**Background**

Warehouses and factories move palletised goods along the same routes all day, and drivers for this work are hard to find. Our customers want an autonomous pallet truck: a driverless low-lift truck that fetches a pallet from the floor, carries it and sets it down, among people on foot.

We are a sheet-metal and machine-building workshop and expect to sell 200 trucks a year.

**Goals**

- Carry 2,000 kg at a load centre of 600 mm.
- Travel at 1.2 m/s or more, and start fully laden on a short 5% ramp.
- Stop a full load on a level floor within 1 m of the brake closing.
- Raise the pallet in 5 s or less, with at least 80 mm under its feet.
- Turn within a radius of 1.8 m.
- Find its way without floor guides, with loads up to 1.6 m tall including the pallet.
- Work an eight-hour shift, with charging stops between jobs.
- Last 250,000 full lifts.

**Constraints**

- Pallet: open-bottom 1,000 x 1,200 mm to ISO 6780, entered at its 1,000 mm end. Its two openings lie 72.5 to 355 mm either side of the middle and are 100 mm high.
- Size: at most 1,950 mm long, 1,000 mm wide and 2,200 mm high.
- Mass: at most 700 kg without load, for the customers' goods lifts.
- Floor: dry, indoors, with sills up to 8 mm.
- Safety: ISO 3691-4 for driverless trucks. Gaps that close between the lifting frame and the body follow ISO 13854 for fingers (25 mm).
- Cost: 22,000 euros a truck for parts and workshop hours.
- Tooling: at most 10,000 euros for any one piece.
- Labour: two fitters build each truck with a hoist; there is no assembly line.

# The design

**What two tonnes ask of a 700 kg truck**

I take the truck at 600 kg, so the laden mass is 2,600 kg. Starting on the ramp, with 3.4% allowed for rolling and breakaway, takes 2,600 × 9.81 × 0.084 = 2.1 kN at the tyre.

A counterbalanced truck would leave the forks free of wheels. But 2,000 kg at 600 mm needs 2,450 kg of ballast even if all of it sat 490 mm ahead of the tipping line. That breaks the mass limit, so rollers in the forks carry the load.

At full lift the fork rollers stand 1,224 mm behind the drive wheel and take 72% of the payload, 1,435 kg. One roller per fork would carry 718 kg against a rating of 600 kg. I use two per fork on a rocking tandem. Even if the rear also carried the whole truck, each would see 509 kg.

**Forks that fit the pallet and leave room for the drive**

Each fork is 173 mm wide and centred 253.5 mm from the middle, 15 mm inside the opening's outer edge. This wide stance leaves 406 mm between the inner frame plates. The steering gear, 390 mm over its flanges, fits there.

The fork top is at 85 mm lowered and 205 mm raised, so the pallet's feet clear the floor by 105 mm. The forks are folded from 6 mm S355. The 80 mm rollers reach higher than the underside of the fork's top, so that top is cut open over them.

The battery lies across the body, above and behind the drive, and slides out through a rear door over the lowered heel. In front of the drive, its 164 mm would take the turning radius from 1.60 to 1.76 m before any wall round it.

**One cylinder, two pull rods**

A bought 50 mm cylinder pushes the heel plate up. Levers and guide links, 130 mm between pins, keep the heel upright. The levers also pull a rod under each fork, which swings its rollers down, so the forks rise level.

One cylinder per fork would add a hose and a cylinder, and the heel already ties the forks together. A ball-screw jack would need its own brake and overload switch. The hydraulic power pack brings a check valve and a relief valve in one bought unit, and the cost aim decides for it.

Payload, forks and linkage, about 2,170 kg, need 21.3 kN. Friction brings this to an estimated 24.5 kN. The relief valve gives 14 N/mm² × 1,963 mm² = 27.5 kN, or 26.1 kN after 5% seal loss. At 3.5 l/min the 120 mm stroke takes 4.0 s.

The rods work hardest at pick-up, 15 mm into the stroke. Each arm carries 7.1 kN at 158 mm, and the rod acts at 28.5 mm: about 40 kN. On two bushes of 25 × 20 mm that is 40 MPa.

The same ratio makes a welded rod's length critical, since 1 mm of error moves a fork by about 6 mm. Each rod therefore has a turnbuckle stud, M30 x 2, set through a hatch in the fork. Its stress is 40,000 / 621 = 64 MPa, and pin friction raises it to an estimated 87 MPa. At fatigue class 50 that gives 2,000,000 × (50/87)³ = 380,000 lifts. An M24 x 2 stud would see 104 MPa and reach 222,000 even without friction.

**Keeping the drive wheel on the floor**

With three rigid supports at the front, an 8 mm sill under the castors could lift the drive wheel. I bolt the drive to the chassis and spring the castors, with 14 mm of travel up and 6 mm down. Each spring carries 34 N/mm × 18 mm = 610 N.

The payload then presses on the drive wheel. It carries an estimated 3.3 kN empty, and up to 9.7 kN laden against a rating of 1,200 kg. The price is that the body can lean in a bend until a castor meets its stop. To keep a tall load from tipping, the safety controller must cap the speed by steering angle; the caps have to be worked out.

**Traction, braking and steering**

The bought 2.5 kW motor gives 9.2 N m. Through 22:1 this becomes 184 N m after losses, or 1,600 N at the 230 mm wheel, and 3,200 N at peak. A 1.5 kW motor of the same speed would peak near 1,920 N and not start on the ramp. Top speed is 1.4 m/s.

The 16 N m spring brake gives 16 × 22 / 0.115 = 3,060 N, which stops 2,600 kg from 1.42 m/s in 0.86 m. At a friction of 0.4 the laden tyre grips with about 3.5 kN at a steady speed, more than brake or motor ask. Braking forks first with a 1.6 m load takes 2,000 × 1.18 × 0.9 / 1.22 = 1.7 kN of weight off it; the wheel can then slide, and the stop is longer. Forks first, the safety controller must therefore hold the truck to 0.7 m/s, where 2,600 × 0.7² / 2 = 640 N stops it in 1 m.

Steering reaches 90 degrees each way, so the truck can turn about its rollers. Twisting the laden tyre on the spot, at a high friction of 0.5, takes about 9,700 N × 0.5 × 19 mm = 92 N m. A 400 W servo with 40:1 and 5:1 reduction gives 215 N m. The ring gear turns on a bought slewing bearing that also carries the wheel load. There is no steering brake.

**Seeing over the load and round the body**

A raised 1.6 m load tops out at 1,705 mm. The navigation lidar's window starts at 1,880 mm, on a 100 × 80 mm steel post. Two safety scanners at the front corners and a contact bumper guard travel hood first. Photoelectric sensors in the fork tips and heel find the pallet.

**Made in a plate shop**

- Chassis, heel, levers and brackets are laser-cut S235 and S355, folded where needed and welded. Pivot bores are reamed in line while the frame's sides are still open.
- Pins are 42CrMo4, turned, hardened and ground. Levers, links and arms turn on them in bought PTFE-lined bushes; the cylinder's eyes run on them directly.
- The drive carrier is cut from 20 mm plate. Its pinion seats and dowel seats are machined in one set-up, which sets the gear centres.
- The steering pinion is cut from C45, and the light encoder pinion from acetal.
- The hood is thermoformed ABS with 3 degrees of draft. An injection mould for a cover 780 mm wide would far exceed the tooling limit.

Motor, gearbox, brake, hydraulics, battery, sensors and controllers are bought.

**Leads that must turn and lift**

The motor's six leads run in a level U, 420 mm long, between a cleat on the chassis and one on the motor. They would be taut at 330 mm, so the loop bends freely up to the 100 degree stops. Slack loops feed the fork sensors, and one hose joins power pack and cylinder.

**Building and servicing**

The fitters build the forks with their linkage, the drive and the post as bench units. They join the fork frame to the chassis, then fit the cylinder, castors, drive, power pack, cover, post, electrics and battery. The hood goes on last. It comes off by four screws through the side panels, and the drive wheel is changed through an opening in the base.

**Check against the brief**

The truck cannot be released yet. The speed caps for bends and the two scanners for reversing, which the model below does not have, must be added, and the tests, sums and control functions named here are still open.

- Payload 2,000 kg: not shown yet. The cylinder's 26.1 kN exceeds the need by only about 7%, and the friction in it is an estimate, so the lift has to be tested at full load. If the forks stall, the relief valve must be set above 140 bar; the cylinder is rated for 190.
- Speed: met, 1.4 m/s hood first.
- Ramp start: met, 3,200 N against 2.1 kN. Long climbs exceed the continuous 1,600 N.
- Stopping: 0.86 m calculated hood first, and within 1 m forks first from 0.7 m/s; to be tested.
- Lift time and clearance: 4.0 s calculated, to be tested; clearance met, 105 mm.
- Turning radius: met, 1.60 m with forks lowered.
- View over the load: met, by 175 mm. Finding the way by lidar, without floor guides, is to be tested.
- Shift: to be tested. The 5.1 kWh battery allows an average of 636 W over eight hours, before charging stops.
- Life: to be tested; the stud is estimated at 380,000 lifts. The welds that carry the same pull must still be worked out for fatigue.
- Pallet: met, with 15 mm outside each fork and 15 mm above it. These forks do not enter an 800 × 1,200 mm pallet.
- Size: met, 1,738 × 900 × 1,945 mm.
- Mass: 600 kg estimated; to be weighed.
- Sills: clearance met with the forks raised. Fully lowered they would miss by 1 mm, since a corner of a rod's lock nut can hang 7 mm above the floor. So the truck's control must lift them for a second, about 30 mm, before driving empty; this is not in the model yet. That raises the nut by 26 mm, to 33 mm. The control may lower the forks only at a pallet, where no sill may lie. The castors have 14 mm of travel. Starting with two laden rollers against a square 8 mm sill would take 0.75 × 7.0 kN = 5.3 kN, more than the motor's 3.2 kN. The control must then back off and cross it rolling, which needs a trial.
- Finger gaps: met. In the rear wall's two outer slots the heel's ribs stop 27 mm under the rounded corners; slots 5 mm lower would leave 22 mm and miss by 3 mm. The heel itself keeps 28 mm from the wall and 25 mm from the door. A sensor target on the heel would narrow that gap to 6 mm, 175 mm or more in from the heel's edges, and a flat hand can reach that far. So the lift sensors sit on a rail inside the body and read the side of a lug that the cylinder lifts.
- ISO 3691-4: missed for now. Reversing is the weak spot, since no safety scanner sees the floor behind the forks. Two that look under a raised pallet from the body's rear corners must be added; where they fit, what the forks hide from them and what they cost is still open. They cannot see past a pallet on the floor, so the safety controller must hold the truck to the standard's 0.3 m/s or less as it backs into one, in a marked zone.
- Cost and tooling: not costed; prices and workshop hours must be added up before release. Plate weldments, bought units and the thermoformed hood serve both.
- Labour: the bench units suit two fitters and a hoist; a first build has to show their hours.

design.py (build123d, millimetres) builds the pieces and their assembly, and ends with product, the parts list, where each made piece names the folder of its shop programs. Its other words: bodies: what moves as one, the first standing still; joins: how the copies of a body hold; joints: a tree, each at 0 in the pose drawn; stops: copies that meet at the end of a range; loops: pins that close a linkage; couples: gears, screws, belts and cables; rolls: how it runs on the floor; springs: their two ends; cables: drawn only; order: each copy with the way it comes from, and how far; show: about six seconds of the product at work; along: threaded on before the wire is fixed; carries: the load of its use; yearly: how many are made in a year; spec: the ratings, loads, sizes and flows of such a product; drives: what moves each axis; tools: tool points with their payload; unit: two parts of one bought reducer or screw. Part 1 of 5:

FILE: design.py
"""Autonomous pallet truck, 2000 kg. The hood points to -y, the forks to +y; y = 0 is the back of the body."""
import functools
import itertools
import math

from build123d import *


def sin(degrees):
    return math.sin(math.radians(degrees))


def cos(degrees):
    return math.cos(math.radians(degrees))


def tan(degrees):
    return math.tan(math.radians(degrees))


def polar(radius, angle, centre=(0, 0)):
    return (centre[0] + radius * cos(angle), centre[1] + radius * sin(angle))


def bolt_circle(diameter, count, start=0, centre=(0, 0)):
    return [polar(diameter / 2, start + 360 * k / count, centre) for k in range(count)]


def grid(width, height, centre=(0, 0)):
    return [(centre[0] + u * width / 2, centre[1] + v * height / 2) for u in (1, -1) for v in (1, -1)]


def mirrored(*points):
    return [(side * x, *rest) for side in SIDES for x, *rest in points]


SIDES = (1, -1)
CLEAR = {3: 3.4, 4: 4.5, 5: 5.5, 6: 6.6, 8: 9, 10: 11}  # clearance holes, ISO 273 medium
LEAD_IN, CENTRE_D = 0.5, 4
EDGE_BREAK = 0.4  # milled or ground on the cut edges of large pieces that hands meet, while small ones are tumbled

# Body
HALF = 390
FRONT_Y = -415
CORNER_R = 110
CORNER = (HALF - CORNER_R, FRONT_Y + CORNER_R)
PANEL_T = 8
INNER = HALF - PANEL_T
BASE_Z, BASE_T = 46, 20
BASE_TOP = BASE_Z + BASE_T
REAR_T = 15
BODY_TOP = 1025
ROOF_T = 12
ROOF_Z, ROOF_FRONT = BODY_TOP - ROOF_T, -203
SHELF_Z, SHELF_T = 708, 8
SHELF_TOP = SHELF_Z + SHELF_T
FRAME_FRONT, FRAME_BACK = -194, -140  # frame plates
WHEEL_WELL = (340, 290)  # the wheel is changed through it
SLOT_HALF, SLOT_TOP = 55, 611  # slots for the heel ribs, which stop 27 under the rounded corners: room for a finger
LOOP_X, LOOP_TOP = 335, 300  # window for the cable loops
RAM_SLOT_HALF, RAM_SLOT_Z = 34, (180, 596)  # the heel covers it at every lift, and the ram lugs stop 28 under its top
DOORWAY_HALF, DOORWAY_TOP, DOOR_HALF, DOOR_TOP, DOOR_T = 350, 992, 378, 1016, 3  # battery door in the back
DOOR_SCREWS = mirrored((366, 745), (366, 1003), (122, 1003))
CLIP_Y, CLIP_Z, CLIP_PITCH, CLIP_T = (FRAME_FRONT + FRAME_BACK) / 2, (240, 620), 24, 6  # cable clips on the frame plates

# Hood: its own X runs across, Y up, Z forward from the rim
HOOD_Y, HOOD_Z, HOOD_LEAN = -240, 198, 2
HOOD = Location((0, HOOD_Y, HOOD_Z), (90 - HOOD_LEAN, 0, 0))
SEAM = 1
SHELL_SHEET, SHELL_WALL, DRAFT = 5, 3.4, 3  # ABS sheet, and its wall as drawn over the tool
BOW_R = 5000
FAN_BACK = 85  # the sections fan out about a line this far behind the rim
HOOD_ROWS = [  # height, tilt, reach, corner radius, half width and depth of the shield
    (-30, 0, 263, 110, 182, 9),
    (100, 0, 267, 110, 196, 9),
    (230, 0, 266, 110, 210, 9),
    (360, 0, 259, 108, 222, 9),
    (480, 0, 247, 104, 232, 9),
    (580, 0, 233, 98, 241, 9),
    (640, 6, 222, 92, 248, 9),
    (660, 22, 214, 84, 255, 8),
    (660, 40, 216, 74, 262, 7),
    (660, 58, 223, 62, 268, 6),
    (660, 78, 229, 52, 273, 5),
]
SHIELD_FOOT, SHIELD_CORNER_R, SHIELD_EDGE_R, CREASE_R = (110, 182), 45, 10, 12
RIB = Location((0, 387, 194), (HOOD_LEAN, 0, 0))
RIB_W, RIB_L, RIB_FLANK, RIB_EDGE_R = 46, 486, 22, 9
STRIP_W, STRIP_L, STRIP_T = 34, 470, 12
STRIP_SCREWS, STRIP_LEAD = [(0, -210), (0, 0), (0, 210)], (0, 150)
LAMP_CENTRE, LAMP_ANGLE, LAMP_SEAT = (277, 52, 62), 38, 100
LAMP_W, LAMP_H, LAMP_EDGE_R = 86, 42, 6
LAMP_SCREWS = [(-25, 0), (25, 0)]
LEAD_HOLE = 12
BLOCK_W, BLOCK_H, BLOCK_FACE, BLOCK_BACK, GLUE = 40, 30, 22, 13, 0.2  # bonded blocks
INSERT_D, INSERT_HOLE = 7, 16  # for an M6 heat-set insert
HOOD_BLOCK_X = HALF - SHELL_WALL - GLUE - BLOCK_FACE
HOOD_SCREW_AT, HOOD_STUD_AT, TAB_T = (660, 60), 480, 6  # heights on the hood
ANGLE_LEG, ANGLE_T, ANGLE_HOLE = 30, 5, 18  # brackets on the hood, screwed from outside through the side panels
SINK = {5: 11.4, 6: 13.6}  # countersinks for ISO 10642

# Top cover: its own z = 0 lies on the body
COVER_FRONT, APRON_H, SHOULDER_X, SHOULDER_H, COVER_EDGE_R = -208, 37, 335, 4, 6
DOME_H, DOME_EDGE, DOME_FOOT, DOME_CORNER_R, DOME_EDGE_R = 105, (262, 96), (338, -10), 45, 12
DOME_FRONT, DOME_BACK, DOME_LEAN, DOME_R = -196, -12, 30, 700
BAND_Z, BAND_HALF, BAND_T = (43, 73), (262, 232), 2
BAND_WINDOWS, BAND_PITCH = 9, 4  # holes behind the band and degrees between them
STOP_Y = -50
COVER_BLOCK_X = 240

# Bumper
BUMPER_SIDE, BUMPER_FRONT, BUMPER_CORNER_R = 60, 75, 100  # it stands proud of the scanners and their roofs all round
BUMPER_Z, BUMPER_H, BUMPER_NOSE_R, BUMPER_END = 35, 36, 14, -15
CARRIER_STRIP_T, CARRIER_STRIP_OUT, CARRIER_STRIP_IN = 8, 22, 40
BUMPER_SCREWS = [(0, -394), *mirrored((110, -392), (190, -392), (366, -180), (366, -50))]
BUMPER_LEAD = (-230, 61)  # (x, z)
SCANNER_ANGLE, SCANNER_R, SCANNER_TOP, SCANNER_W = 35, 146, 177, 54
SCANNER_ROOF_W, SCANNER_ROOF_R, SCANNER_ROOF_T = 72, 178, 6
SCANNER_SCREWS, SCANNER_LEAD_Z = [(SCANNER_R, -18), (SCANNER_R, 18)], 155

# Side fittings, as (y, z)
KEY_AT, SIGNAL_AT = (-58, 951), (-118, 892)
PANEL_HOLE = 22.3  # IEC 60947-5-1
PLATE_AT, PLATE_W, PLATE_H, PLATE_T = (-88, 790), 132, 86, 1
PLATE_SCREWS = grid(PLATE_W - 14, PLATE_H - 14)
SOCKET_AT, SOCKET_W, SOCKET_H, SOCKET_D = (-80, 690), 72, 84, 40
SOCKET_SCREWS = grid(SOCKET_W - 14, SOCKET_H - 14)
FAN_AT, FAN_W, FAN_T, GUARD_T, FAN_SCREWS = (-105, 560), 120, 25, 2, grid(105, 105)
SOUNDER_AT, SOUNDER_SCREWS = (-105, 430), grid(72, 72)
ISOLATOR_AT, ISOLATOR_W, ISOLATOR_DEPTH, ISOLATOR_FLANGE, ISOLATOR_FLANGE_T, ISOLATOR_SCREWS = (-85, 835), 76, 38, 104, 5, grid(90, 90)  # battery isolator on the left
CONTACTS_AT, CONTACTS_SCREWS, CONTACTS_BOSS, CONTACT_PITCH = (-110, 310), grid(130, 60), 34, 44  # charging pads

# Forks, for the open-bottom 1000 x 1200 pallet of ISO 6780: they lie 167 to 340 from the middle, its openings 72.5 to 355, and 100 high
FORK_X, FORK_W, FORK_L = 253.5, 173, 1200
FORK_TOP, FORK_BOTTOM, FORK_T, FORK_BEND_R = 85, 15, 6, 8
HEEL_HALF, HEEL_TOP = 380, 605
HEEL_T = 20
HEEL_FRONT = DOOR_T + 25  # least gap to the rear wall and its door: room for a finger to ISO 13854
HEEL_Y = HEEL_FRONT + HEEL_T
TIP_Y = HEEL_Y + FORK_L
NOSE_Y = TIP_Y - FORK_W / 2
NOSE_BOTTOM, NOSE_LEG = 10, 20
CHANNEL_END = NOSE_Y - NOSE_LEG
FORK_IN = FORK_W / 2 - FORK_T
HATCH_Y, HATCH_W, HATCH_L, HATCH_R = 765, 104, 140, 15
WINDOW_Y, WINDOW_W, WINDOW_R = 985, 104, 20
STIFFENER_Y, STIFFENER_L, STIFFENER_X, STIFFENER_T, STIFFENER_Z = 150, 520, 30, 4, 22
SENSOR_D, SENSOR_PITCH, SENSOR_L = 18, 1, 36
TIP_SENSOR_Z, PALLET_SENSOR_Z = 45, 106  # the second faces the pallet's cross board
FORK_LEAD, GLAND_D, GLAND_PITCH = (64, 50), 12, 1.5  # gland for the tip sensor's lead, from the fork's middle
GUIDE_W, GUIDE_WALL, GUIDE_L, LINER_L, GUIDE_Y, GUIDE_Z = 12, 1.5, 40, 50, (812, 1118), 27  # lined tubes that keep that lead off the linkage

# Lift linkage, as (y, z) with the forks lowered
LIFT = 120
LEVER_RUN, LINK_UP = 115, 400
HEEL_PIN = (-55, 38)
FRAME_PIN = (HEEL_PIN[0] - LEVER_RUN, HEEL_PIN[1] + LIFT / 2)
UPPER_HEEL_PIN, UPPER_FRAME_PIN = (HEEL_PIN[0], HEEL_PIN[1] + LINK_UP), (FRAME_PIN[0], FRAME_PIN[1] + LINK_UP)
LEVER_CRANK, LEVER_CRANK_ANGLE = 47, 17
ROD_PIN = polar(LEVER_CRANK, LEVER_CRANK_ANGLE, HEEL_PIN)
ARM_PIN, ARM_CRANK, ARM_CRANK_ANGLE, ARM_REACH = (910, 57), 43, -38, 160
CRANK_PIN = polar(ARM_CRANK, ARM_CRANK_ANGLE, ARM_PIN)
ROLLER_D, ROLLER_W, ROLLER_PITCH = 80, 70, 106
TANDEM_PIN = (ARM_PIN[0] + ARM_REACH, ROLLER_D / 2)
ROLLER_Y = (TANDEM_PIN[0] - ROLLER_PITCH / 2, TANDEM_PIN[0] + ROLLER_PITCH / 2)
PIN_BORE, AXLE_BORE, PIN_PLAY = 25, 20, 0.04
BUSH_WALL, BUSH_OD, TANDEM_BUSH_OD = 1.5, 28, 23  # ISO 3547; a rod's 40 kN at pick-up bear on a pair with 40 MPa
LOCK_D, LOCK_L, DRIFT_D = 5, 40, 8  # spring pins lock the pivot pins; their holes go through, so that a drift takes them out
PIN_SLOT_W, PIN_SLOT_DEPTH = 3, 2  # in each pin's trailing end, square to its cross hole: a driver turns the hole into line
LUG_T, LEVER_T, BAR_T, CHEEK_T, TANDEM_T = 12, 20, 25, 15, 10
END_PLAY, ARM_PLAY = 1.5, 1  # at each bush's flange: room for plate as rolled, for welding and for the coat
PIN_SHIM_D, PIN_SHIM_T = 35, 1  # DIN 988, picked at assembly to leave 0.5 beside each lever and link
BOSS_R, EYE_R, CRANK_R, LEVER_EYE_R, ROD_EYE_R, RAM_LUG_R = 24, 20, 21, 26, 28, 28
LEVER_IN = BAR_T / 2 + BUSH_WALL + END_PLAY  # half gaps between the pairs of plates
RIB_IN = LEVER_IN + LEVER_T + BUSH_WALL + END_PLAY
FRAME_IN = FORK_X - RIB_IN - LUG_T  # half the room between the inner frame plates
SHIM_T, STEP = 2, BUSH_WALL + ARM_PLAY
TANDEM_IN = ROLLER_W / 2 + SHIM_T
ARM_IN = TANDEM_IN + TANDEM_T + STEP
CHEEK_IN = ARM_IN - STEP - CHEEK_T
BOSS_IN, BOSS_BEVEL = ARM_IN + LEVER_T + STEP, 4
ARM_BACK_Y, CHEEK_H, CHEEK_NOSE, CRANK_SLEEVE_D = 975, 22, 8, 36
# Socket, stud, yoke and cheeks lie on the line between the rod's two pins, so that its pull does not bend them; their places count from the crank pin
ROD_SLOPE = math.degrees(math.atan2(CRANK_PIN[1] - ROD_PIN[1], CRANK_PIN[0] - ROD_PIN[0]))
# The stud is a turnbuckle, right-hand in the socket and left-hand in the yoke: a flat of its hexagon moves the fork's tip 4 mm
# Its hexagon and both lock nuts stand free under the fork's hatch, for open spanners of 36 and 46 (DIN 894); they are set with the forks empty
ROD_STUD_D, ROD_STUD_PITCH, ROD_STUD_IN, ROD_STUD_BARE, ROD_STUD_RUN_OUT = 30, 2, 40, 10, 5
ROD_HEX_AF, ROD_HEX_L, ROD_NUT_AF, ROD_NUT_H = 36, 22, 46, 15
ROD_STUD_END = ROD_STUD_IN + ROD_NUT_H + ROD_STUD_BARE
ROD_STUD_L, ROD_STUD_THREAD = ROD_HEX_L + 2 * ROD_STUD_END, ROD_STUD_END - ROD_STUD_RUN_OUT
YOKE_AT, YOKE_L, YOKE_H, CHEEK_LAP = 132, 60, 45, 54
ROD_SOCKET_AT = YOKE_AT + ROD_STUD_L - 2 * ROD_STUD_IN
ROD_SOCKET_W, ROD_SOCKET_L, ROD_SOCKET_LAP, ROD_SOCKET_SLOT, ROD_SOCKET_THREAD, ROD_SOCKET_HOLE = 45, 132, 50, BAR_T + 0.2, 50, 56
ROD_H, ROD_STRAIGHT, ROD_END = 35, 520, ROD_SOCKET_AT + ROD_SOCKET_L - ROD_SOCKET_LAP
SPACER_W, SPACER_H = 30, 30
TIE_AT, TIE_W, TIE_H = (964, 68.5), 25, 15
BEARING_OD, BEARING_W, BEARING_SPLIT, AXLE_COLLAR, AXLE_SEAT = 47, 14, 28.6, 25, 20.01  # 6204 on a k5 seat
RAM_Y, RAM_LOW, RAM_CLOSED = -50, 100, 320
RAM_FOOT, RAM_HEAD = (RAM_Y, RAM_LOW), (RAM_Y, RAM_LOW + RAM_CLOSED)
RAM_BORE, RAM_ROD, RAM_TUBE, RAM_PORT_Z = 50, 30, 60, 55
# Both lift sensors look at the side of the right ram lug, inside the body; at each end of the stroke the lug's edge lies 4 mm past the middle of one of them
LIFT_SENSOR_L, LIFT_SENSOR_GAP, LIFT_SENSOR_LAP, LIFT_SENSOR_Y = 50, 4, 4, -34
LIFT_SENSOR_X = LEVER_IN + LUG_T + LIFT_SENSOR_GAP
LIFT_SENSOR_Z = (RAM_HEAD[1] - RAM_LUG_R + LIFT_SENSOR_LAP, RAM_HEAD[1] + LIFT + RAM_LUG_R - LIFT_SENSOR_LAP)
SENSOR_RAIL_X, SENSOR_RAIL_T = 40, 8
RELIEF_BAR = 140  # 2000 kg ask for 125 to 131 bar with friction, so the forks stall at 107 to 114% of the rated load
PACK_AT, PACK_Z, PUMP_PLATE_T, PUMP_PLATE_H, PACK_FOOT_T = (300, -275), 415, 10, 130, 10
PACK_SCREWS = grid(136, 80, (PACK_AT[0], PACK_Z))

# Drive: its own origin lies on the floor under the steering axis
STEER_Y = -230
WHEEL_D, WHEEL_W = 230, 75
AXLE_Z = WHEEL_D / 2
WHEEL_DISC, HUB_FACE, WHEEL_SCREWS = -30, -18, bolt_circle(74, 5, 90, (0, AXLE_Z))
BEVEL_X, BEVEL_RATIO, HELICAL_RATIO = 72, 7, 22 / 7
GEARBOX_TOP, NECK_TOP, NECK_D = 297, 360, 124
RING_H, RING_STEP, RING_SPLIT_D, RING_BORE = 25, 4, 184, 128
RING_OUTER_SCREWS, RING_INNER_SCREWS, RING_SINK = bolt_circle(214, 8, 22.5), bolt_circle(156, 8, 22.5), 9
RING_DOWELS, RING_DOWEL_D, RING_DOWEL_L, DOWEL_OUT = bolt_circle(156, 2, 90), 8, 24, 8  # pressed into the ring; they set both pinions' centre distance
DOWEL_SEAT, DOWEL_SLOT_L, DOWEL_SLOT_DEPTH = RING_DOWEL_D + 0.02, 11, 10  # the carrier has a hole for the first, and for the second a slot along the line between them
MODULE, RING_TEETH, PINION_TEETH, BACKLASH, PINION_W = 2.5, 100, 20, 0.15, 22
PINION_X = MODULE * (RING_TEETH + PINION_TEETH) / 2
PINION_Z, PINION_TURN = GEARBOX_TOP + RING_STEP, 180 / PINION_TEETH
PINION_BORE, KEY_W, KEY_TO, KEYWAY_R = 20, 6, 12.8, 0.5  # DIN 6885
ENCODER_SHAFT, ENCODER_HUB_D, ENCODER_HUB_H, ENCODER_PINION_W = 10, 26, 12, 14
ENCODER_PINION_Z = PINION_Z + PINION_W - ENCODER_PINION_W - 2
ENCODER_PIN_D, ENCODER_PIN_L, ENCODER_PIN_Z = 3, 24, ENCODER_PINION_W + ENCODER_HUB_H / 2
GEARHEAD_RATIO, GEARHEAD_PILOT, GEARHEAD_FLANGE, GEARHEAD_FLANGE_T, GEARHEAD_SCREWS = 40, 60, 90, 10, bolt_circle(100, 4, 45)
CARRIER_Z, CARRIER_T, CARRIER_HALF, CARRIER_Y, CARRIER_BORE = GEARBOX_TOP + RING_STEP + RING_H, 20, FRAME_IN - 1, (-142, 130), 132
CARRIER_TOP = CARRIER_Z + CARRIER_T
BEARER_T, BEARER_Y, BEARER_NOTCH, BEARER_THREAD, PIN_WAY = 25, (-378, -145), (70, 32), 24, 32
BEARER_SCREW_Y = (-120, -70, 70)
CARRIER_SCREWS = mirrored(*[(FRAME_IN - BEARER_T / 2, y) for y in BEARER_SCREW_Y])
ADAPTER_D, ADAPTER_T, MOTOR_PILOT, DOG_ANGLE, DOG_R = 176, 12, 70, 30, 108
ADAPTER_SINK = 18
ADAPTER_SCREWS, MOTOR_SCREWS = bolt_circle(100, 4), bolt_circle(160, 4, 45)
MOTOR_Z, MOTOR_FLANGE_T, MOTOR_L, MOTOR_D = NECK_TOP + ADAPTER_T, 10, 200, 144  # 2.5 kW: at its peak it pulls 3200 N, and the laden truck needs 2130 N to start on a 5% slope
MOTOR_TOP = MOTOR_Z + MOTOR_L
BRAKE_L, BRAKE_D, BRAKE_DISC_T = 48, 128, 9  # 16 Nm x 22 brake with 3060 N, 12% of the laden weight
STEER_TRIP, STEER_END = 93, 100  # the steering angles at which the dog reaches a switch and a stop
STOP_R, STOP_SLEEVE_D, STOP_SLEEVE_H = 103, 25, 25
STEER_STOPS = mirrored(polar(STOP_R, STEER_END + DOG_ANGLE - 90 + round(math.degrees(STOP_SLEEVE_D / 2 / STOP_R))))
LIMIT_ANGLES = [90 - side * (180 - STEER_TRIP - DOG_ANGLE) for side in SIDES]
LIMIT_R, LIMIT_L, LIMIT_W, LIMIT_H, LIMIT_HOLES, LIMIT_SCREW_DEPTH = 110, 32, 20, 10, (3, 11), 10
LIMIT_SCREWS = [polar(LIMIT_R + out, angle) for angle in LIMIT_ANGLES for out in LIMIT_HOLES]

# Steering loop: the motor's phase, encoder and brake leads lie one above the other, from a cleat on the motor through a U to a cleat on the chassis
# They are 420 long between the cleats; drawn taut round the motor at the stop they would be 330. The U rolls along the cleat plate as the wheel is steered, so they bend and do not twist
MOTOR_LEADS = {"U": (8, -27), "V": (8, -11), "W": (8, 5), "encoder": (4, 18), "speed": (4, 24), "brake": (4, 30)}  # diameter, and height from the cleats' middle
CLEAT_Z, CLEAT_W, CLEAT_H, CLEAT_T, CLEAT_SCREWS = 527, 20, 90, 15, [(0, -37), (0, 37)]
MOTOR_CLEAT_X, MOTOR_CLEAT_THREAD, WRAP_R, FIXED_CLEAT_Y, CLEAT_ENTRY_R, U_TURN_Y, U_TURN_R = 12, 12, 87, -292, 36, -141, 53
CLEAT_PLATE_T, CLEAT_PLATE_BACK, CLEAT_PLATE_SCREWS = 5, -115, [(CLIP_Y, 585), (CLIP_Y, CLIP_Z[1])]
FRAME_THREADS = sorted({*[(CLIP_Y, z) for z in CLIP_Z], *CLEAT_PLATE_SCREWS})

# Castors: each slides on its stem, under a spring
CASTOR_AT, CASTOR_D, CASTOR_W, CASTOR_TRAIL, CASTOR_ROOM = (292, -298), 80, 35, 24, 160
CASTOR_TOP, CASTOR_PLATE_D, CASTOR_PLATE_T = 118, 84, 10
CASTOR_RISE, CASTOR_DROP = 14, 6
SPRING_OD, SPRING_WIRE, SPRING_COILS, SPRING_FREE, SPRING_FITTED = 66, 7, 3.5, 84, 66  # 34 N/mm: 610 N on a level floor, 950 N on a 10 mm step
SEAT_Z, SEAT_T, SEAT_FRONT = CASTOR_TOP + SPRING_FITTED, 10, -345
STEM_D, STEM_BUSH_WALL, STEM_BUSH_L, STEM_GUIDE_D, STEM_GUIDE_L, STEM_WASHER_T, STEM_THREAD = 30, 2, 16, 46, 70, 4, 22
STEM_GUIDE_Z = CASTOR_TOP + CASTOR_RISE + STEM_BUSH_WALL
STEM_TOP = STEM_GUIDE_Z + STEM_GUIDE_L + STEM_BUSH_WALL + CASTOR_DROP

# Post
POST_Y, POST_W, POST_D, POST_WALL, POST_R = -62, 100, 80, 5, 10
POST_GAP = 1.5
POST_FRONT = POST_Y - POST_D / 2
FOOT_T, FOOT_SCREWS, POST_WAY = 15, grid(68, 48), 44
FOOT_DOWELS, FOOT_DOWEL_D, FOOT_DOWEL_L = mirrored((34, 0)), 6, 20  # they keep the lidar's heading
CAP_Z, CAP_PLATE_T, CAP_HALF, CAP_Y = 1762, 5, 80, (-220, -16)
LIDAR_Y, LIDAR_W, LIDAR_BASE_H, LIDAR_HEAD_D, LIDAR_HEAD_H = -145, 106, 60, 68, 60
STUD_D, STUD_L, STUD_THREAD, STUDS = 10, 46, 14, grid(120, 120, (0, LIDAR_Y))
LIDAR_SHIM_T = 1  # peeled to level the scan
LIDAR_PLATE_W, LIDAR_PLATE_T, LIDAR_PLATE_Z = 140, 6, CAP_Z + CAP_PLATE_T + STUD_L + LIDAR_SHIM_T
LIDAR_SCREWS, LIDAR_LEAD, LIDAR_PLUG_HOLE = grid(80, 80, (0, LIDAR_Y)), (0, -87), 14
BRACKET_T, BRACKET_R, STRAP_T = 3, 3, 5
EYE_W, EYE_AT, EYE_SIZE = 70, (-264, 1704), (50, 56)  # upper obstacle sensor
EYE_CHEEK_Y, EYE_CHEEK_BOTTOM, EYE_WEB_BACK, EYE_WEB_SCREWS = (-288, -252), 1660, -150, [(0, -200), (0, -165)]
EYE_SCREWS = [(-270, 1690), (-270, 1718)]
SPOT_W, SPOT_L, SPOT_TILT, SPOT_PIVOT = 80, 84, 10, (-166, 1598)
SPOT_BRACKET_Z, SPOT_CHEEK_Y, SPOT_WEB_SCREWS, SPOT_LEAD_Z, EYE_LEAD_Z = (1556, 1752), -132, (1650, 1735), 1606, 1700
SCREEN_W, SCREEN_H, SCREEN_T, SCREEN_TILT = 212, 128, 26, 25
SCREEN = Location((0, -241, 1319), (90 - SCREEN_TILT, 0, 0))
SCREEN_NECK_W, SCREEN_WEB_W, SCREEN_PIVOTS = 80, 98, [(-10, -44), (20, -44)]  # (up, forward) on the screen
SCREEN_BRACKET_Z, SCREEN_WEB_SCREWS, SCREEN_LEAD_Z = (1250, 1298), mirrored((29, 1274)), 1274
AERIAL_X, AERIAL_Y, AERIAL_Z, AERIAL_D, AERIAL_H = 104, -136, 1348, 32, 77
AERIAL_BAR_HALF, AERIAL_BAR_W, AERIAL_WEB_HALF, AERIAL_HOLE = 124, 38, 44, 16.5
AERIAL_BAR_BOTTOM, AERIAL_BAR_SCREWS, AERIAL_LEAD_Z = 1302, mirrored((28, 1318)), 1320
POST_LEAD_D, BRACKET_LEAD_D = 16, 16.5

# Supply and controls
BATTERY_L, BATTERY_W, BATTERY_H, BATTERY_Y, LEDGE_W, LEDGE_H = 580, 164, 255, -101, 14, 20
RUNNER_X, RUNNER_W, RUNNER_H, HORN_H = 190, 22, 6, 10  # the battery slides straight out on two runners, on to a changing trolley or under a hoist
SLIDE_W, SLIDE_H, SLIDE_FLOOR, SLIDE_Y, SLIDE_SCREW_Y = 40, 10, 6, (FRAME_FRONT + 2, -2), (-160, -40)
BATTERY_UP = SLIDE_FLOOR + RUNNER_H
HANDLES, LIFTING_EYE_OUT = mirrored((170, 90)), 28
CLAMP_T, CLAMP_L, CLAMP_X, CLAMP_SCREWS = 4, 100, 334, (-30, 30)
PAD_W, PAD_T = 12, 4  # 6 mm cellular rubber, as the clamp squeezes it
RAIL_X, RAIL_W, RAIL_T = 330, 30, 8
PANEL_HALF, PANEL_Z, BOARD_PLATE_T = 345, (720, 985), 6
PANEL_Y = FRAME_FRONT - BOARD_PLATE_T
PANEL_SCREWS = mirrored((RAIL_X, 750), (RAIL_X, 968))
LOW_ROW, HIGH_ROW, UNIT_FLANGE_T, UNIT_EAR, SOCKET_L = 780, 925, 4, 12, 6
PLUG_PITCH, PLUG_D, PLUG_H, PLUG_AXIS, PLUG_TAIL = 24, 14, 28, 20, 22  # keyed angled plugs on the units' fronts, where fingers reach them
UNITS = {  # centre (x, z), size (width, height, depth), and from the left the plugs whose leads go down, and up
    "Safety controller": ((-232, LOW_ROW), (164, 90, 55), ("dock", "left scanner", "bumper", "right scanner", "charger", "pendant", "angle", "speed"),
                          ("left stop", "right stop", "contactor", "supply", "valve", "drives", "bus")),
    "Steering drive": ((-84, LOW_ROW), (116, 90, 45), ("motor", "motor encoder", "left limit", "right limit", "encoder"), ("bus out", "safety", "safety out", "bus", "supply")),
    "Traction drive": ((64, LOW_ROW), (164, 90, 55), ("U", "V", "W", "encoder", "brake", "pump plus", "pump minus"), ("plus", "minus", "link", "logic", "safety", "bus out", "bus")),
    "Main fuse": ((-290, HIGH_ROW), (48, 80, 36), ("charge", "out"), ("in", "control")),
    "Main contactor": ((-200, HIGH_ROW), (76, 80, 58), ("in", "out", "coil"), ()),
    "Converter": ((-88, HIGH_ROW), (120, 80, 36), ("minus", "safety", "drives", "computer", "board"), ("plus", "key")),
    "Computer": ((85, HIGH_ROW), (180, 80, 42), ("supply", "drives", "board", "battery", "radio"), ("lidar", "camera", "screen")),
    "Radio": ((255, HIGH_ROW), (90, 80, 30), ("computer",), ("left aerial", "right aerial")),
    "Charge fuse": ((-352, PACK_Z), (36, 80, 36), ("out",), ("in",)),
    "Charge contactor": ((-264, PACK_Z), (100, 80, 60), ("plus", "pad plus", "pad minus", "pilot"), ("minus", "socket plus", "socket minus", "dock")),
}
CHARGE_UNITS = [name for name in UNITS if name.startswith("Charge")]  # on a plate of their own, low on the left
PANEL_UNITS = [name for name in UNITS if name not in CHARGE_UNITS]
BOARD_AT, BOARD_W, BOARD_H, BOARD_T, STANDOFF_L = (234, LOW_ROW), 160, 90, 1.6, 10
BOARD_SCREWS, BOARD_HOLE = grid(BOARD_W - 10, BOARD_H - 10), 3.2
BOARD_PLUG_Y = 36
BOARD_LOW_PLUGS = dict(zip(("fan", "sounder", "left lamp", "pump", "left tip", "lift low", "lift high", "pallet", "right tip", "right lamp"), range(-63, 64, 14)))
BOARD_HIGH_PLUGS = dict(zip(("supply", "bus", "valve supply", "spot lamp", "light band", "light strip", "key", "signal lamp"), range(-63, 64, 18)))


# Features that many pieces share; each acts on the part that is being built
def outline(*corners):
    """A sketch through corners (x, y) or (x, y, radius)."""
    with BuildSketch() as shape:
        Polygon(*[corner[:2] for corner in corners], align=None)
        for x, y, radius in (corner for corner in corners if len(corner) == 3):
            fillet(shape.vertices().sort_by_distance((x, y, 0))[0], radius)
    return shape.sketch


def symmetric(*corners):
    """The outline whose right half runs through these corners."""
    return outline(*corners, *[(-x, *rest) for x, *rest in corners[::-1]])


def web(*circles):
    """The outline of a lever round circles (x, y, radius), listed anticlockwise."""
    tangents = []
    for (x0, y0, r0), (x1, y1, r1) in zip(circles, circles[1:] + circles[:1]):
        away = math.degrees(math.atan2(y1 - y0, x1 - x0) - math.acos((r0 - r1) / math.hypot(x1 - x0, y1 - y0)))
        tangents.append((polar(r0, away, (x0, y0)), polar(r1, away, (x1, y1)), away))
    with BuildSketch() as shape:
        with BuildLine():
            for (start, end, away), (onward, _, turned), (x, y, r) in zip(tangents, tangents[1:] + tangents[:1], circles[1:] + circles[:1]):
                Line(start, end)
                ThreePointArc(end, polar(r, away + (turned - away) % 360 / 2, (x, y)), onward)
        make_face()
    return shape.sketch


def prism(sketch, start, end, plane=Plane.XY, mode=Mode.ADD):
    extrude(plane.offset(start) * sketch, amount=end - start, dir=plane.z_dir, mode=mode)


def rounds(d, start, end, at=((0, 0),), plane=Plane.XY, mode=Mode.ADD):
    with Locations(*[plane.location * Pos(x, y, (start + end) / 2) for x, y in at]):
        Cylinder(d / 2, abs(end - start), mode=mode)


def holes(d, start, end, at=((0, 0),), plane=Plane.XY):
    rounds(d, start, end, at, plane, Mode.SUBTRACT)


def block(width, depth, start, end, r=0, at=((0, 0),), plane=Plane.XY, mode=Mode.ADD):
    with BuildSketch() as shape, Locations(*at):
        RectangleRounded(width, depth, r) if r else Rectangle(width, depth)
    prism(shape.sketch, start, end, plane, mode)


def turned(*profile, axis=Axis.Z, mode=Mode.ADD):
    """A section through corners (x, z), revolved."""
    revolve(Plane.XZ * outline(*profile), axis=axis, mode=mode)


def bores(d, thickness, at=((0, 0),)):
    """Reamed holes through a plate, with a lead-in at both mouths."""
    holes(d, 0, thickness, at)
    with Locations(*at):
        Cone(d / 2 + LEAD_IN, d / 2, LEAD_IN, align=(Align.CENTER, Align.CENTER, Align.MIN), mode=Mode.SUBTRACT)
    with Locations(*[(x, y, thickness) for x, y in at]):
        Cone(d / 2, d / 2 + LEAD_IN, LEAD_IN, align=(Align.CENTER, Align.CENTER, Align.MAX), mode=Mode.SUBTRACT)


def lock_place(lock, height):
    """Where a spring pin enters: at its angle from the pivot pin, on the plate's edge. Its Z points out."""
    pin, edge, angle, _ = lock
    return Plane((*polar(edge, angle, pin), height), x_dir=(0, 0, 1), z_dir=(cos(angle), sin(angle), 0)).location


def lock_holes(height, *locks):
    for lock in locks:
        holes(LOCK_D, -lock[-1] - 3, 3, plane=Plane(lock_place(lock, height)))


def sunk_holes(d, face, depth, at, out=1):
    """For countersunk screws, whose heads come flush with a face that looks up, or down."""
    for x, y in at:
        section = outline((0, face), (SINK[d] / 2, face), (CLEAR[d] / 2, face - out * (SINK[d] - CLEAR[d]) / 2), (CLEAR[d] / 2, face - out * depth), (0, face - out * depth))
        revolve(Pos(x, y) * (Plane.XZ * section), axis=Axis((x, y, 0), (0, 0, 1)), mode=Mode.SUBTRACT)


def folded(thickness, radius, *corners):
    """The section of bent sheet whose middle runs through the corners."""
    with BuildSketch() as section:
        with BuildLine():
            FilletPolyline(*corners, radius=radius + thickness / 2)
        trace(line_width=thickness)
    return section.sketch


# Spring pins, as (pivot, edge distance, angle, length of the hole)
FRAME_LOCKS = [(pin, pin[0] - FRAME_FRONT, 180, FRAME_BACK - FRAME_FRONT) for pin in (FRAME_PIN, UPPER_FRAME_PIN)]
HEEL_LOCKS = [(HEEL_PIN, BOSS_R, -90, 2 * BOSS_R), (UPPER_HEEL_PIN, BOSS_R, 90, 2 * BOSS_R)]
ROD_LOCK = (ROD_PIN, ROD_EYE_R, 50, 2 * ROD_EYE_R)  # aslant, so that it misses the eye's flanks, which carry the pull
CRANK_LOCK = (CRANK_PIN, CRANK_SLEEVE_D / 2, -90, CRANK_SLEEVE_D)
PIVOT_LOCK, ARM_LOCK = (ARM_PIN, EYE_R, -90, EYE_R + FORK_TOP - FORK_T - ARM_PIN[1]), (TANDEM_PIN, EYE_R, -90, 2 * EYE_R)
AXLE_LOCKS = [((y, TANDEM_PIN[1]), EYE_R, -90, 2 * EYE_R) for y in ROLLER_Y]
RAM_FOOT_LOCK, RAM_HEAD_LOCK = (RAM_FOOT, RAM_LUG_R, 180, RAM_LUG_R - RAM_Y - REAR_T), (RAM_HEAD, RAM_LUG_R, 90, 2 * RAM_LUG_R)
RAM_DRIFT = [(-LEVER_IN - LUG_T / 2, RAM_LOW)]  # behind the left one of the pair of ribs


def rim_y(z):
    """The side panels' front edge, which leans with the hood."""
    return HOOD_Y + SEAM + (z - HOOD_Z) * tan(HOOD_LEAN)


def about(points, centre):
    return [(centre[0] + x, centre[1] + y) for x, y in points]


def unit_screws(name):
    (width, height, _) = UNITS[name][1]
    return grid(width - 16, height + UNIT_EAR) if width >= 100 else [(0, side * (height + UNIT_EAR) / 2) for side in SIDES]


def unit_holes(names):
    return [point for name in names for point in about(unit_screws(name), UNITS[name][0])]


def unit_plugs(name):
    """Each plug's x on its unit, and the way that its lead goes."""
    room = UNITS[name][1][0] - PLUG_D - 3
    return {plug: (min(PLUG_PITCH, room / max(len(row) - 1, 1)) * (k - (len(row) - 1) / 2), way) for row, way in zip(UNITS[name][2:], (-1, 1)) for k, plug in enumerate(row)}


# ---------------------------------------------------------------- Chassis weldment
def make_base_plate():
    wheel_side, rib_side = FRAME_IN + 5, FORK_X - SLOT_HALF - 8
    with BuildPart() as plate:
        prism(symmetric((wheel_side, FRONT_Y + PANEL_T), (wheel_side, FRAME_FRONT - 18, 10), (INNER, FRAME_FRONT - 18), (INNER, -REAR_T), (LOOP_X, -REAR_T),
                        (LOOP_X, FRAME_BACK + 10, 8), (rib_side, FRAME_BACK + 10, 8), (rib_side, -REAR_T)), 0, BASE_T)
        block(2 * (RIB_IN - 1), 76, 0, BASE_T, 2, mirrored((FORK_X, FRAME_BACK + 10)), mode=Mode.SUBTRACT)  # the levers dip in here
        with BuildSketch(), Locations((0, STEER_Y)):
            SlotOverall(*WHEEL_WELL)
        extrude(amount=BASE_T, mode=Mode.SUBTRACT)
        holes(8, 0, BASE_T, BUMPER_SCREWS)
    return plate.part


def make_rear_wall():
    inside, outside = FORK_X - SLOT_HALF, FORK_X + SLOT_HALF
    with BuildPart() as wall:
        prism(symmetric((inside, BASE_Z), (inside, SLOT_TOP, 10), (outside, SLOT_TOP, 10), (outside, LOOP_TOP, 10), (LOOP_X, LOOP_TOP, 10), (LOOP_X, BASE_Z),
                        (INNER, BASE_Z), (INNER, BODY_TOP)), 0, REAR_T)
        block(2 * RAM_SLOT_HALF, RAM_SLOT_Z[1] - RAM_SLOT_Z[0], 0, REAR_T, 6, [(0, sum(RAM_SLOT_Z) / 2)], mode=Mode.SUBTRACT)
        holes(DRIFT_D, 0, REAR_T, RAM_DRIFT)
        prism(symmetric((DOORWAY_HALF, SHELF_TOP, 6), (DOORWAY_HALF, DOORWAY_TOP, 6)), 0, REAR_T, mode=Mode.SUBTRACT)
        holes(6, 0, REAR_T, DOOR_SCREWS)
    return wall.part


def make_sensor_rail():
    """Stands on the rear wall's inside, beside the ram's slot."""
    low, high, front = LIFT_SENSOR_Z[0] - SENSOR_D, LIFT_SENSOR_Z[1] + SENSOR_D, LIFT_SENSOR_Y - 16
    with BuildPart() as rail:
        prism(outline((-REAR_T, low), (-REAR_T, high), (front, high, 6), (front, low, 6)), 0, SENSOR_RAIL_T)
        holes(SENSOR_D, 0, SENSOR_RAIL_T, [(LIFT_SENSOR_Y, z) for z in LIFT_SENSOR_Z])
    return rail.part


def make_battery_door():
    with BuildPart() as door:
        prism(symmetric((DOOR_HALF, SHELF_TOP, 8), (DOOR_HALF, DOOR_TOP, 8)), 0, DOOR_T)
        holes(CLEAR[6], 0, DOOR_T, DOOR_SCREWS)
    return door.part


HOOD_SCREWS = [tuple((HOOD * Pos(0, height, -ANGLE_HOLE)).position)[1:] for height in HOOD_SCREW_AT]  # (y, z)


def side_panel_outline():
    return outline((0, BASE_Z), (0, BODY_TOP), (rim_y(BODY_TOP), BODY_TOP), (rim_y(HOOD_Z), HOOD_Z), (rim_y(HOOD_Z), BASE_Z))


def make_right_panel():
    with BuildPart() as panel:
        prism(side_panel_outline(), 0, PANEL_T)
        holes(PANEL_HOLE, 0, PANEL_T, [KEY_AT, SIGNAL_AT])
        holes(SOCKET_D + 1, 0, PANEL_T, [SOCKET_AT])
        holes(4, 0, PANEL_T, about(PLATE_SCREWS, PLATE_AT) + about(SOCKET_SCREWS, SOCKET_AT))
        sunk_holes(6, PANEL_T, PANEL_T, HOOD_SCREWS)
    return panel.part


def make_left_panel():
    with BuildPart() as panel:
        prism(side_panel_outline(), 0, PANEL_T)
        with BuildSketch():  # vents for fan and sounder
            for centre, length, count in ((FAN_AT, 88, 7), (SOUNDER_AT, 54, 4)):
                with Locations(centre), GridLocations(0, 15, 1, count):
                    SlotOverall(length, 8)
        extrude(amount=PANEL_T, mode=Mode.SUBTRACT)
        holes(4, 0, PANEL_T, about(FAN_SCREWS, FAN_AT) + about(SOUNDER_SCREWS, SOUNDER_AT))
        holes(5, 0, PANEL_T, about(CONTACTS_SCREWS, CONTACTS_AT) + about(ISOLATOR_SCREWS, ISOLATOR_AT))
        block(ISOLATOR_W + 1, ISOLATOR_W + 1, 0, PANEL_T, 6, [ISOLATOR_AT], mode=Mode.SUBTRACT)
        holes(CONTACTS_BOSS + 2, 0, PANEL_T, [CONTACTS_AT])
        sunk_holes(6, 0, PANEL_T, HOOD_SCREWS, -1)
    return panel.part


def scanner_place(side):
    """On a front corner, with X pointing out along the diagonal."""
    return Location((side * CORNER[0], CORNER[1], 0), (0, 0, -90 + side * SCANNER_ANGLE))


def make_skirt():
    x, y, back = HALF - PANEL_T / 2, FRONT_Y + PANEL_T / 2, rim_y(HOOD_Z)
    with BuildPart() as skirt:
        prism(folded(PANEL_T, CORNER_R - PANEL_T, (-x, back), (-x, y), (x, y), (x, back)), BASE_Z, HOOD_Z + 20)
        split(bisect_by=Plane(HOOD * Plane.XZ.offset(2 * SEAM).location))  # its top edge follows the hood
        holes(LEAD_HOLE, -FRONT_Y - PANEL_T, -FRONT_Y, [BUMPER_LEAD], Plane.XZ)
        for side in SIDES:
            holes(LEAD_HOLE, CORNER_R - PANEL_T - 2, CORNER_R + 2, [(0, SCANNER_LEAD_Z)], Plane(scanner_place(side) * Plane.YZ.location))
    return skirt.part


def make_frame_plate():
    with BuildPart() as plate:
        prism(outline((FRAME_FRONT, BASE_TOP), (FRAME_BACK, BASE_TOP), (FRAME_BACK, SHELF_Z), (FRAME_FRONT, SHELF_Z)), 0, LUG_T)
        bores(PIN_BORE, LUG_T, [FRAME_PIN, UPPER_FRAME_PIN])
        lock_holes(LUG_T / 2, *FRAME_LOCKS)
        holes(5, 0, LUG_T, FRAME_THREADS)
    return plate.part


def make_cylinder_rib():
    y, z = RAM_FOOT
    with BuildPart() as rib:
        prism(outline((y - RAM_LUG_R, BASE_TOP), (-REAR_T, BASE_TOP), (-REAR_T, z + RAM_LUG_R), (y - RAM_LUG_R, z + RAM_LUG_R, 16)), 0, LUG_T)
        bores(PIN_BORE, LUG_T, [RAM_FOOT])
        lock_holes(LUG_T / 2, RAM_FOOT_LOCK)
    return rib.part


BEARER_TOP = Plane((0, CARRIER_Z, BEARER_T / 2), x_dir=(1, 0, 0), z_dir=(0, 1, 0))
BEARER_THREADS = [(STEER_Y + y, 0) for y in BEARER_SCREW_Y]


def make_drive_bearer():
    (front, back), (width, depth) = BEARER_Y, BEARER_NOTCH
    with BuildPart() as bearer:
        prism(outline((front, BASE_TOP), (back, BASE_TOP), (back, CARRIER_Z), (front, CARRIER_Z)), 0, BEARER_T)
        block(width, 2 * depth, 0, BEARER_T, 12, [(STEER_Y, CARRIER_Z)], mode=Mode.SUBTRACT)  # clears the pinions
        block(2 * PIN_WAY + 16, PIN_WAY, 0, BEARER_T, 12, [(back, FRAME_PIN[1])], mode=Mode.SUBTRACT)  # way for the boring bar and the lever's pin
        holes(10, -BEARER_THREAD, 0, BEARER_THREADS, BEARER_TOP)
    return bearer.part


def make_castor_seat():
    with BuildPart() as seat:
        prism(outline((FRAME_IN, FRAME_FRONT), (FRAME_IN, FRONT_Y + PANEL_T), (INNER, FRONT_Y + PANEL_T, CORNER_R - PANEL_T), (INNER, FRAME_FRONT)), 0, SEAT_T)
        split(bisect_by=Plane((0, SEAT_FRONT, 0), z_dir=(0, 1, 0)))  # the leads go down in front of it
        holes(STEM_GUIDE_D + 0.2, 0, SEAT_T, [CASTOR_AT])
    return seat.part


def make_castor_guide():
    with BuildPart() as guide:
        rounds(STEM_GUIDE_D, 0, STEM_GUIDE_L)
        chamfer(guide.edges().filter_by(GeomType.CIRCLE), 1)
        bores(STEM_D + 2 * STEM_BUSH_WALL, STEM_GUIDE_L)
    return guide.part


def make_castor_spring():
    with BuildPart() as spring:
        rounds(SPRING_OD, 0, SPRING_FITTED)
        holes(SPRING_OD - 2 * SPRING_WIRE, 0, SPRING_FITTED)
    return spring.part


def make_pump_plate():
    with BuildPart() as plate:
        block(INNER - FRAME_IN, PUMP_PLATE_H, 0, PUMP_PLATE_T, at=[((INNER + FRAME_IN) / 2, PACK_Z)])
        holes(10, 0, PUMP_PLATE_T, PACK_SCREWS)
    return plate.part


def make_contactor_plate():
    with BuildPart() as plate:
        block(INNER - FRAME_IN, PUMP_PLATE_H, 0, BOARD_PLATE_T, at=[(-(INNER + FRAME_IN) / 2, PACK_Z)])
        holes(4, 0, BOARD_PLATE_T, unit_holes(CHARGE_UNITS))
    return plate.part


SLIDE_SCREWS = mirrored(*[(RUNNER_X, y) for y in SLIDE_SCREW_Y])


def make_shelf():
    with BuildPart() as shelf:
        prism(symmetric((INNER, FRAME_FRONT), (INNER, -165), (CLAMP_X + 18, -165, 6), (CLAMP_X + 18, -35, 6), (INNER, -35), (INNER, -REAR_T)), 0, SHELF_T)
        holes(5, 0, SHELF_T, SLIDE_SCREWS)
        holes(8, 0, SHELF_T, mirrored(*[(CLAMP_X, BATTERY_Y + y) for y in CLAMP_SCREWS]))
    return shelf.part


def make_rail():
    with BuildPart() as rail:
        block(RAIL_W, ROOF_Z - SHELF_TOP, 0, RAIL_T, at=[(0, (ROOF_Z + SHELF_TOP) / 2)])
        holes(6, 0, RAIL_T, [(0, z) for x, z in PANEL_SCREWS if x > 0])
    return rail.part


COVER_BLOCK_Y = (COVER_FRONT + SHELL_WALL + GLUE + BLOCK_FACE, -SHELL_WALL - GLUE - BLOCK_FACE)
BAND_LEAD_AT = (150, -150)


def make_roof():
    with BuildPart() as roof:
        prism(symmetric((INNER, ROOF_FRONT), (INNER, STOP_Y - 40), (310, STOP_Y - 40, 8), (310, -REAR_T)), 0, ROOF_T)  # notched for the stop buttons
        holes(POST_WAY, 0, ROOF_T, [(0, POST_Y)])
        holes(2 * LEAD_HOLE, 0, ROOF_T, [BAND_LEAD_AT])
        holes(CLEAR[10], 0, ROOF_T, about(FOOT_SCREWS, (0, POST_Y)))
        bores(FOOT_DOWEL_D, ROOF_T, about(FOOT_DOWELS, (0, POST_Y)))
        holes(CLEAR[6], 0, ROOF_T, mirrored(*[(COVER_BLOCK_X, y) for y in COVER_BLOCK_Y]))
    return roof.part


def make_hood_tab():
    edge = INNER - HOOD_BLOCK_X
    with BuildPart() as tab:
        prism(outline((edge, -20), (edge, 20), (-15, 20, 6), (-15, -20, 6)), 0, TAB_T)
        holes(CLEAR[6], 0, TAB_T)
    return tab.part

ANGLE_X = INNER - HOOD_BLOCK_X


def make_hood_bracket():
    """About its corner: one leg lies on the hood's block, the other on the side panel."""
    with BuildPart() as bracket:
        prism(outline((0, 0), (ANGLE_LEG, 0), (ANGLE_LEG, ANGLE_T), (ANGLE_T, ANGLE_T), (ANGLE_T, ANGLE_LEG), (0, ANGLE_LEG)), -BLOCK_W / 2, BLOCK_W / 2)
        holes(CLEAR[6], -ANGLE_T, 0, [(ANGLE_X, 0)], Plane.XZ)
        holes(6, 0, ANGLE_T, [(ANGLE_HOLE, 0)], Plane.YZ)
    return bracket.part


def make_scanner_roof():
    with BuildPart() as roof:
        prism(outline((CORNER_R - 15, -SCANNER_ROOF_W / 2), (SCANNER_ROOF_R, -SCANNER_ROOF_W / 2, 8), (SCANNER_ROOF_R, SCANNER_ROOF_W / 2, 8), (CORNER_R - 15, SCANNER_ROOF_W / 2)), 0, SCANNER_ROOF_T)
        holes(2 * CORNER_R, 0, SCANNER_ROOF_T)
        holes(CLEAR[5], 0, SCANNER_ROOF_T, SCANNER_SCREWS)
    return roof.part


def body_plan(out, back):
    """The body's plan, grown by out."""
    return symmetric((HALF + out, FRONT_Y - out, CORNER_R + out), (HALF + out, back))


def make_bumper_carrier():
    with BuildPart() as carrier:
        prism(body_plan(CARRIER_STRIP_OUT, BUMPER_END - 5), 0, CARRIER_STRIP_T)
        prism(symmetric((HALF - CARRIER_STRIP_IN, FRONT_Y + CARRIER_STRIP_IN - 5), (HALF - CARRIER_STRIP_IN, 0)), 0, CARRIER_STRIP_T, mode=Mode.SUBTRACT)
        holes(CASTOR_ROOM + 10, 0, CARRIER_STRIP_T, mirrored(CASTOR_AT))
        holes(CLEAR[8], 0, CARRIER_STRIP_T, BUMPER_SCREWS)
    return carrier.part


def make_rating_plate():
    with BuildPart() as plate:
        block(PLATE_W, PLATE_H, 0, PLATE_T, 4)
        holes(CLEAR[4], 0, PLATE_T, PLATE_SCREWS)
    return plate.part


# ---------------------------------------------------------------- Hood and top cover
def row_plane(height, tilt):
    return Plane((0, height, -FAN_BACK), x_dir=(1, 0, 0), z_dir=(0, -cos(tilt), sin(tilt)))


def hood_body(inset):
    with BuildPart() as body:
        for height, tilt, reach, corner, *_ in HOOD_ROWS:
            near, far = [(HALF - inset - (v * cos(tilt) - FAN_BACK) * tan(DRAFT), v) for v in (30, 300)]
            with BuildSketch(row_plane(height, tilt)) as section:
                with Locations((0, reach - BOW_R)):
                    Circle(BOW_R - inset)
                add(symmetric(near, far), mode=Mode.INTERSECT)
                fillet(section.vertices().sort_by(Axis.Y)[2:], corner - inset)
        loft()
    return body.part


def shield_recess(inset):
    with BuildPart() as recess:
        for height, tilt, reach, _, half, depth in HOOD_ROWS:
            edge, level = half + inset / cos(45), reach - half**2 / (2 * BOW_R)
            with BuildSketch(row_plane(height, tilt)):
                add(symmetric((edge - 25, level - 25), (edge + 25, level + 25)))
                with Locations((0, reach - BOW_R)):
                    Circle(BOW_R - depth - inset, mode=Mode.SUBTRACT)
        loft()
        foot = Plane((0, *SHIELD_FOOT), z_dir=(0, 1, 1)).offset(-inset)
        split(bisect_by=foot)
        corners = recess.faces().filter_by(foot)[0].edges().sort_by(Axis.X)
        fillet([corners[0], corners[-1]], SHIELD_CORNER_R + inset)
        floor = min(recess.faces().sort_by(SortBy.AREA)[-2:], key=lambda face: face.center().Z)
        fillet(floor.edges().sort_by(Axis.Z)[1:], CREASE_R + inset)
    return recess.part


def hood_rib(inset):
    with BuildPart() as rib:
        for back in (inset, 95):
            grown = back * tan(RIB_FLANK) - inset / cos(RIB_FLANK)
            with BuildSketch(Plane(RIB).offset(-back)):
                RectangleRounded(RIB_W + 2 * grown, RIB_L + 2 * grown, 13 + grown)
        loft()
        fillet(rib.faces().sort_by(Axis.Z)[-1].edges(), RIB_EDGE_R - inset)
    return rib.part


def lamp_place(side):
    x, height, forward = LAMP_CENTRE
    return Location((side * x, height, forward), (0, side * LAMP_ANGLE, 0)) * Pos(0, 0, LAMP_SEAT)


def lamp_notch(side, inset):
    half = LAMP_H / 2 + 2 + inset * tan(25)
    with BuildPart() as notch:
        prism(symmetric((half, -inset, 3 + inset), (half + 20 * tan(40), 20 - inset)), -70, 70, Plane(lamp_place(side) * Plane.YZ.location))
    return notch.part


@functools.cache
def hood_form(inset):
    """The hood as a solid; inset by its wall, it is the forming tool."""
    with BuildPart() as form:
        add(hood_body(inset))
        add(shield_recess(inset), mode=Mode.SUBTRACT)
        fillet(form.edges(Select.NEW), SHIELD_EDGE_R - inset)
        add(hood_rib(inset))
        fillet(form.edges(Select.NEW), CREASE_R / 2 + inset)
        add([lamp_notch(side, inset) for side in SIDES], mode=Mode.SUBTRACT)
        fillet(form.edges(Select.NEW), LAMP_EDGE_R - inset)
    return form.part


def make_hood():
    with BuildPart() as hood:
        add(hood_form(0))
        add(hood_form(SHELL_WALL), mode=Mode.SUBTRACT)
        split(bisect_by=Plane.XY)
        split(bisect_by=Plane.ZX)
        holes(CLEAR[4], -SHELL_WALL - 1, 1, STRIP_SCREWS, Plane(RIB))
        holes(LEAD_HOLE, -SHELL_WALL - 1, 1, [STRIP_LEAD], Plane(RIB))
        for side in SIDES:
            holes(CLEAR[4], -SHELL_WALL - 1, 1, LAMP_SCREWS, Plane(lamp_place(side)))
            holes(LEAD_HOLE, -SHELL_WALL - 1, 1, plane=Plane(lamp_place(side)))
    return hood.part


DOME_AXIS = Location((0, DOME_FRONT, APRON_H), (-DOME_LEAN, 0, 0)) * Location((0, DOME_R, 0), (0, 0, 90))
SHOULDER_SLOPE = math.degrees(math.atan2(APRON_H - SHOULDER_H, HALF - SHOULDER_X))


def stop_place(side):
    return Location((side * (HALF + SHOULDER_X) / 2, STOP_Y, (APRON_H + SHOULDER_H) / 2), (0, side * SHOULDER_SLOPE, 0))


def band_place(angle):
    """On the dome's front at the band's middle height, with Z pointing out."""
    sag = DOME_R * (1 - cos(angle))
    along = (sum(BAND_Z) / 2 - APRON_H + sag * sin(DOME_LEAN)) / cos(DOME_LEAN)
    return DOME_AXIS * Rot(0, 0, 180 + angle) * Location((DOME_R, 0, along), (0, 90, 0))


def cover_apron(inset):
    with BuildPart() as apron:
        with BuildSketch(Plane.XZ.offset(-20)):
            add(symmetric((HALF + 34 * tan(DRAFT), SHOULDER_H - 34), (HALF, SHOULDER_H, 12), (SHOULDER_X, APRON_H, 12)))
            if inset:
                offset(amount=-inset)
        extrude(amount=260)
        split(bisect_by=Plane((0, 0, 0), z_dir=(0, -cos(DRAFT), -sin(DRAFT))).offset(inset))
        split(bisect_by=Plane((0, COVER_FRONT, 0), z_dir=(0, cos(DRAFT), -sin(DRAFT))).offset(inset))
        fillet([e for e in apron.edges() if e.bounding_box().size.Y < 10 and e.center().Z > -25], COVER_EDGE_R - inset)
    return apron.part


def cover_dome(inset):
    (x0, z0), (x1, z1) = DOME_EDGE, DOME_FOOT
    with BuildPart() as dome:
        with BuildSketch(Plane.XZ.offset(-20)) as section:
            with BuildLine():
                Polyline((-x0, z0), (-x1, z1), (x1, z1), (x0, z0))
                ThreePointArc((x0, z0), (0, DOME_H), (-x0, z0))
            make_face()
            fillet(section.vertices().sort_by(Axis.Y)[2:], DOME_CORNER_R)
            if inset:
                offset(amount=-inset)
        extrude(amount=260)
        with Locations(DOME_AXIS):
            Cylinder(DOME_R - inset, 1500, mode=Mode.INTERSECT)
        split(bisect_by=Plane((0, DOME_BACK, APRON_H), z_dir=(0, -cos(5), -sin(5))).offset(inset))
        fillet([e for e in dome.edges() if e.bounding_box().size.X > 5 and e.center().Z > 10], DOME_EDGE_R - inset)
        split(bisect_by=Plane.XY.offset(APRON_H - 7))
    return dome.part


@functools.cache
def cover_form(inset):
    """The top cover as a solid; inset by its wall, it is the forming tool."""
    with BuildPart() as form:
        add(cover_apron(inset))
        add(cover_dome(inset))
    return form.part


def make_top_cover():
    with BuildPart() as cover:
        add(cover_form(0))
        add(cover_form(SHELL_WALL), mode=Mode.SUBTRACT)
        split(bisect_by=Plane.XY.offset(SEAM / 2))
        block(POST_W + 2 * POST_GAP, POST_D + 2 * POST_GAP, DOME_H - 15, DOME_H + 5, POST_R + POST_GAP, [(0, POST_Y)], mode=Mode.SUBTRACT)
        for side in SIDES:
            holes(PANEL_HOLE, -SHELL_WALL - 1, 1, plane=Plane(stop_place(side)))
        for k in range(BAND_WINDOWS):
            holes(LEAD_HOLE, -SHELL_WALL - 1, 1, plane=Plane(band_place((k - BAND_WINDOWS // 2) * BAND_PITCH)))
    return cover.part


def dome_patch(radius, heights, halves):
    """The face of that radius round the dome's axis, between two heights."""
    with BuildPart() as patch:
        prism(symmetric(*zip(halves, heights)), 0, 260, Plane.XZ)
        with Locations(DOME_AXIS):
            Cylinder(radius, 1500, mode=Mode.INTERSECT)
    return patch.faces().filter_by(GeomType.CYLINDER)[0]


def make_light_band():
    with BuildPart() as band:
        thicken(dome_patch(DOME_R + GLUE, BAND_Z, BAND_HALF), amount=BAND_T)
    return band.part


def make_cover_block():
    with BuildPart() as piece:
        prism(outline((-BLOCK_BACK, 0), (BLOCK_FACE, 0), (BLOCK_FACE - BLOCK_H * tan(DRAFT), BLOCK_H), (-BLOCK_BACK, BLOCK_H)), -BLOCK_W / 2, BLOCK_W / 2, Plane.XZ)
        holes(INSERT_D, 0, INSERT_HOLE)
    return piece.part


# ---------------------------------------------------------------- Fork frame
def make_heel_plate():
    notch, under = BAR_T / 2 + 5, FORK_TOP - 1
    with BuildPart() as heel:
        prism(symmetric((FORK_X - notch, FORK_BOTTOM), (FORK_X - notch, under, 3), (FORK_X + notch, under, 3), (FORK_X + notch, FORK_BOTTOM),
                        (FORK_X + FORK_W / 2 + 8, FORK_BOTTOM), (HEEL_HALF, 130, 30), (HEEL_HALF, HEEL_TOP, 15)), 0, HEEL_T)
        holes(DRIFT_D, 0, HEEL_T, RAM_DRIFT)
        holes(SENSOR_D, 0, HEEL_T, [(FORK_X, PALLET_SENSOR_Z)])
        holes(GLAND_D, 0, HEEL_T, mirrored((FORK_X + FORK_LEAD[0], FORK_LEAD[1])))
    return heel.part
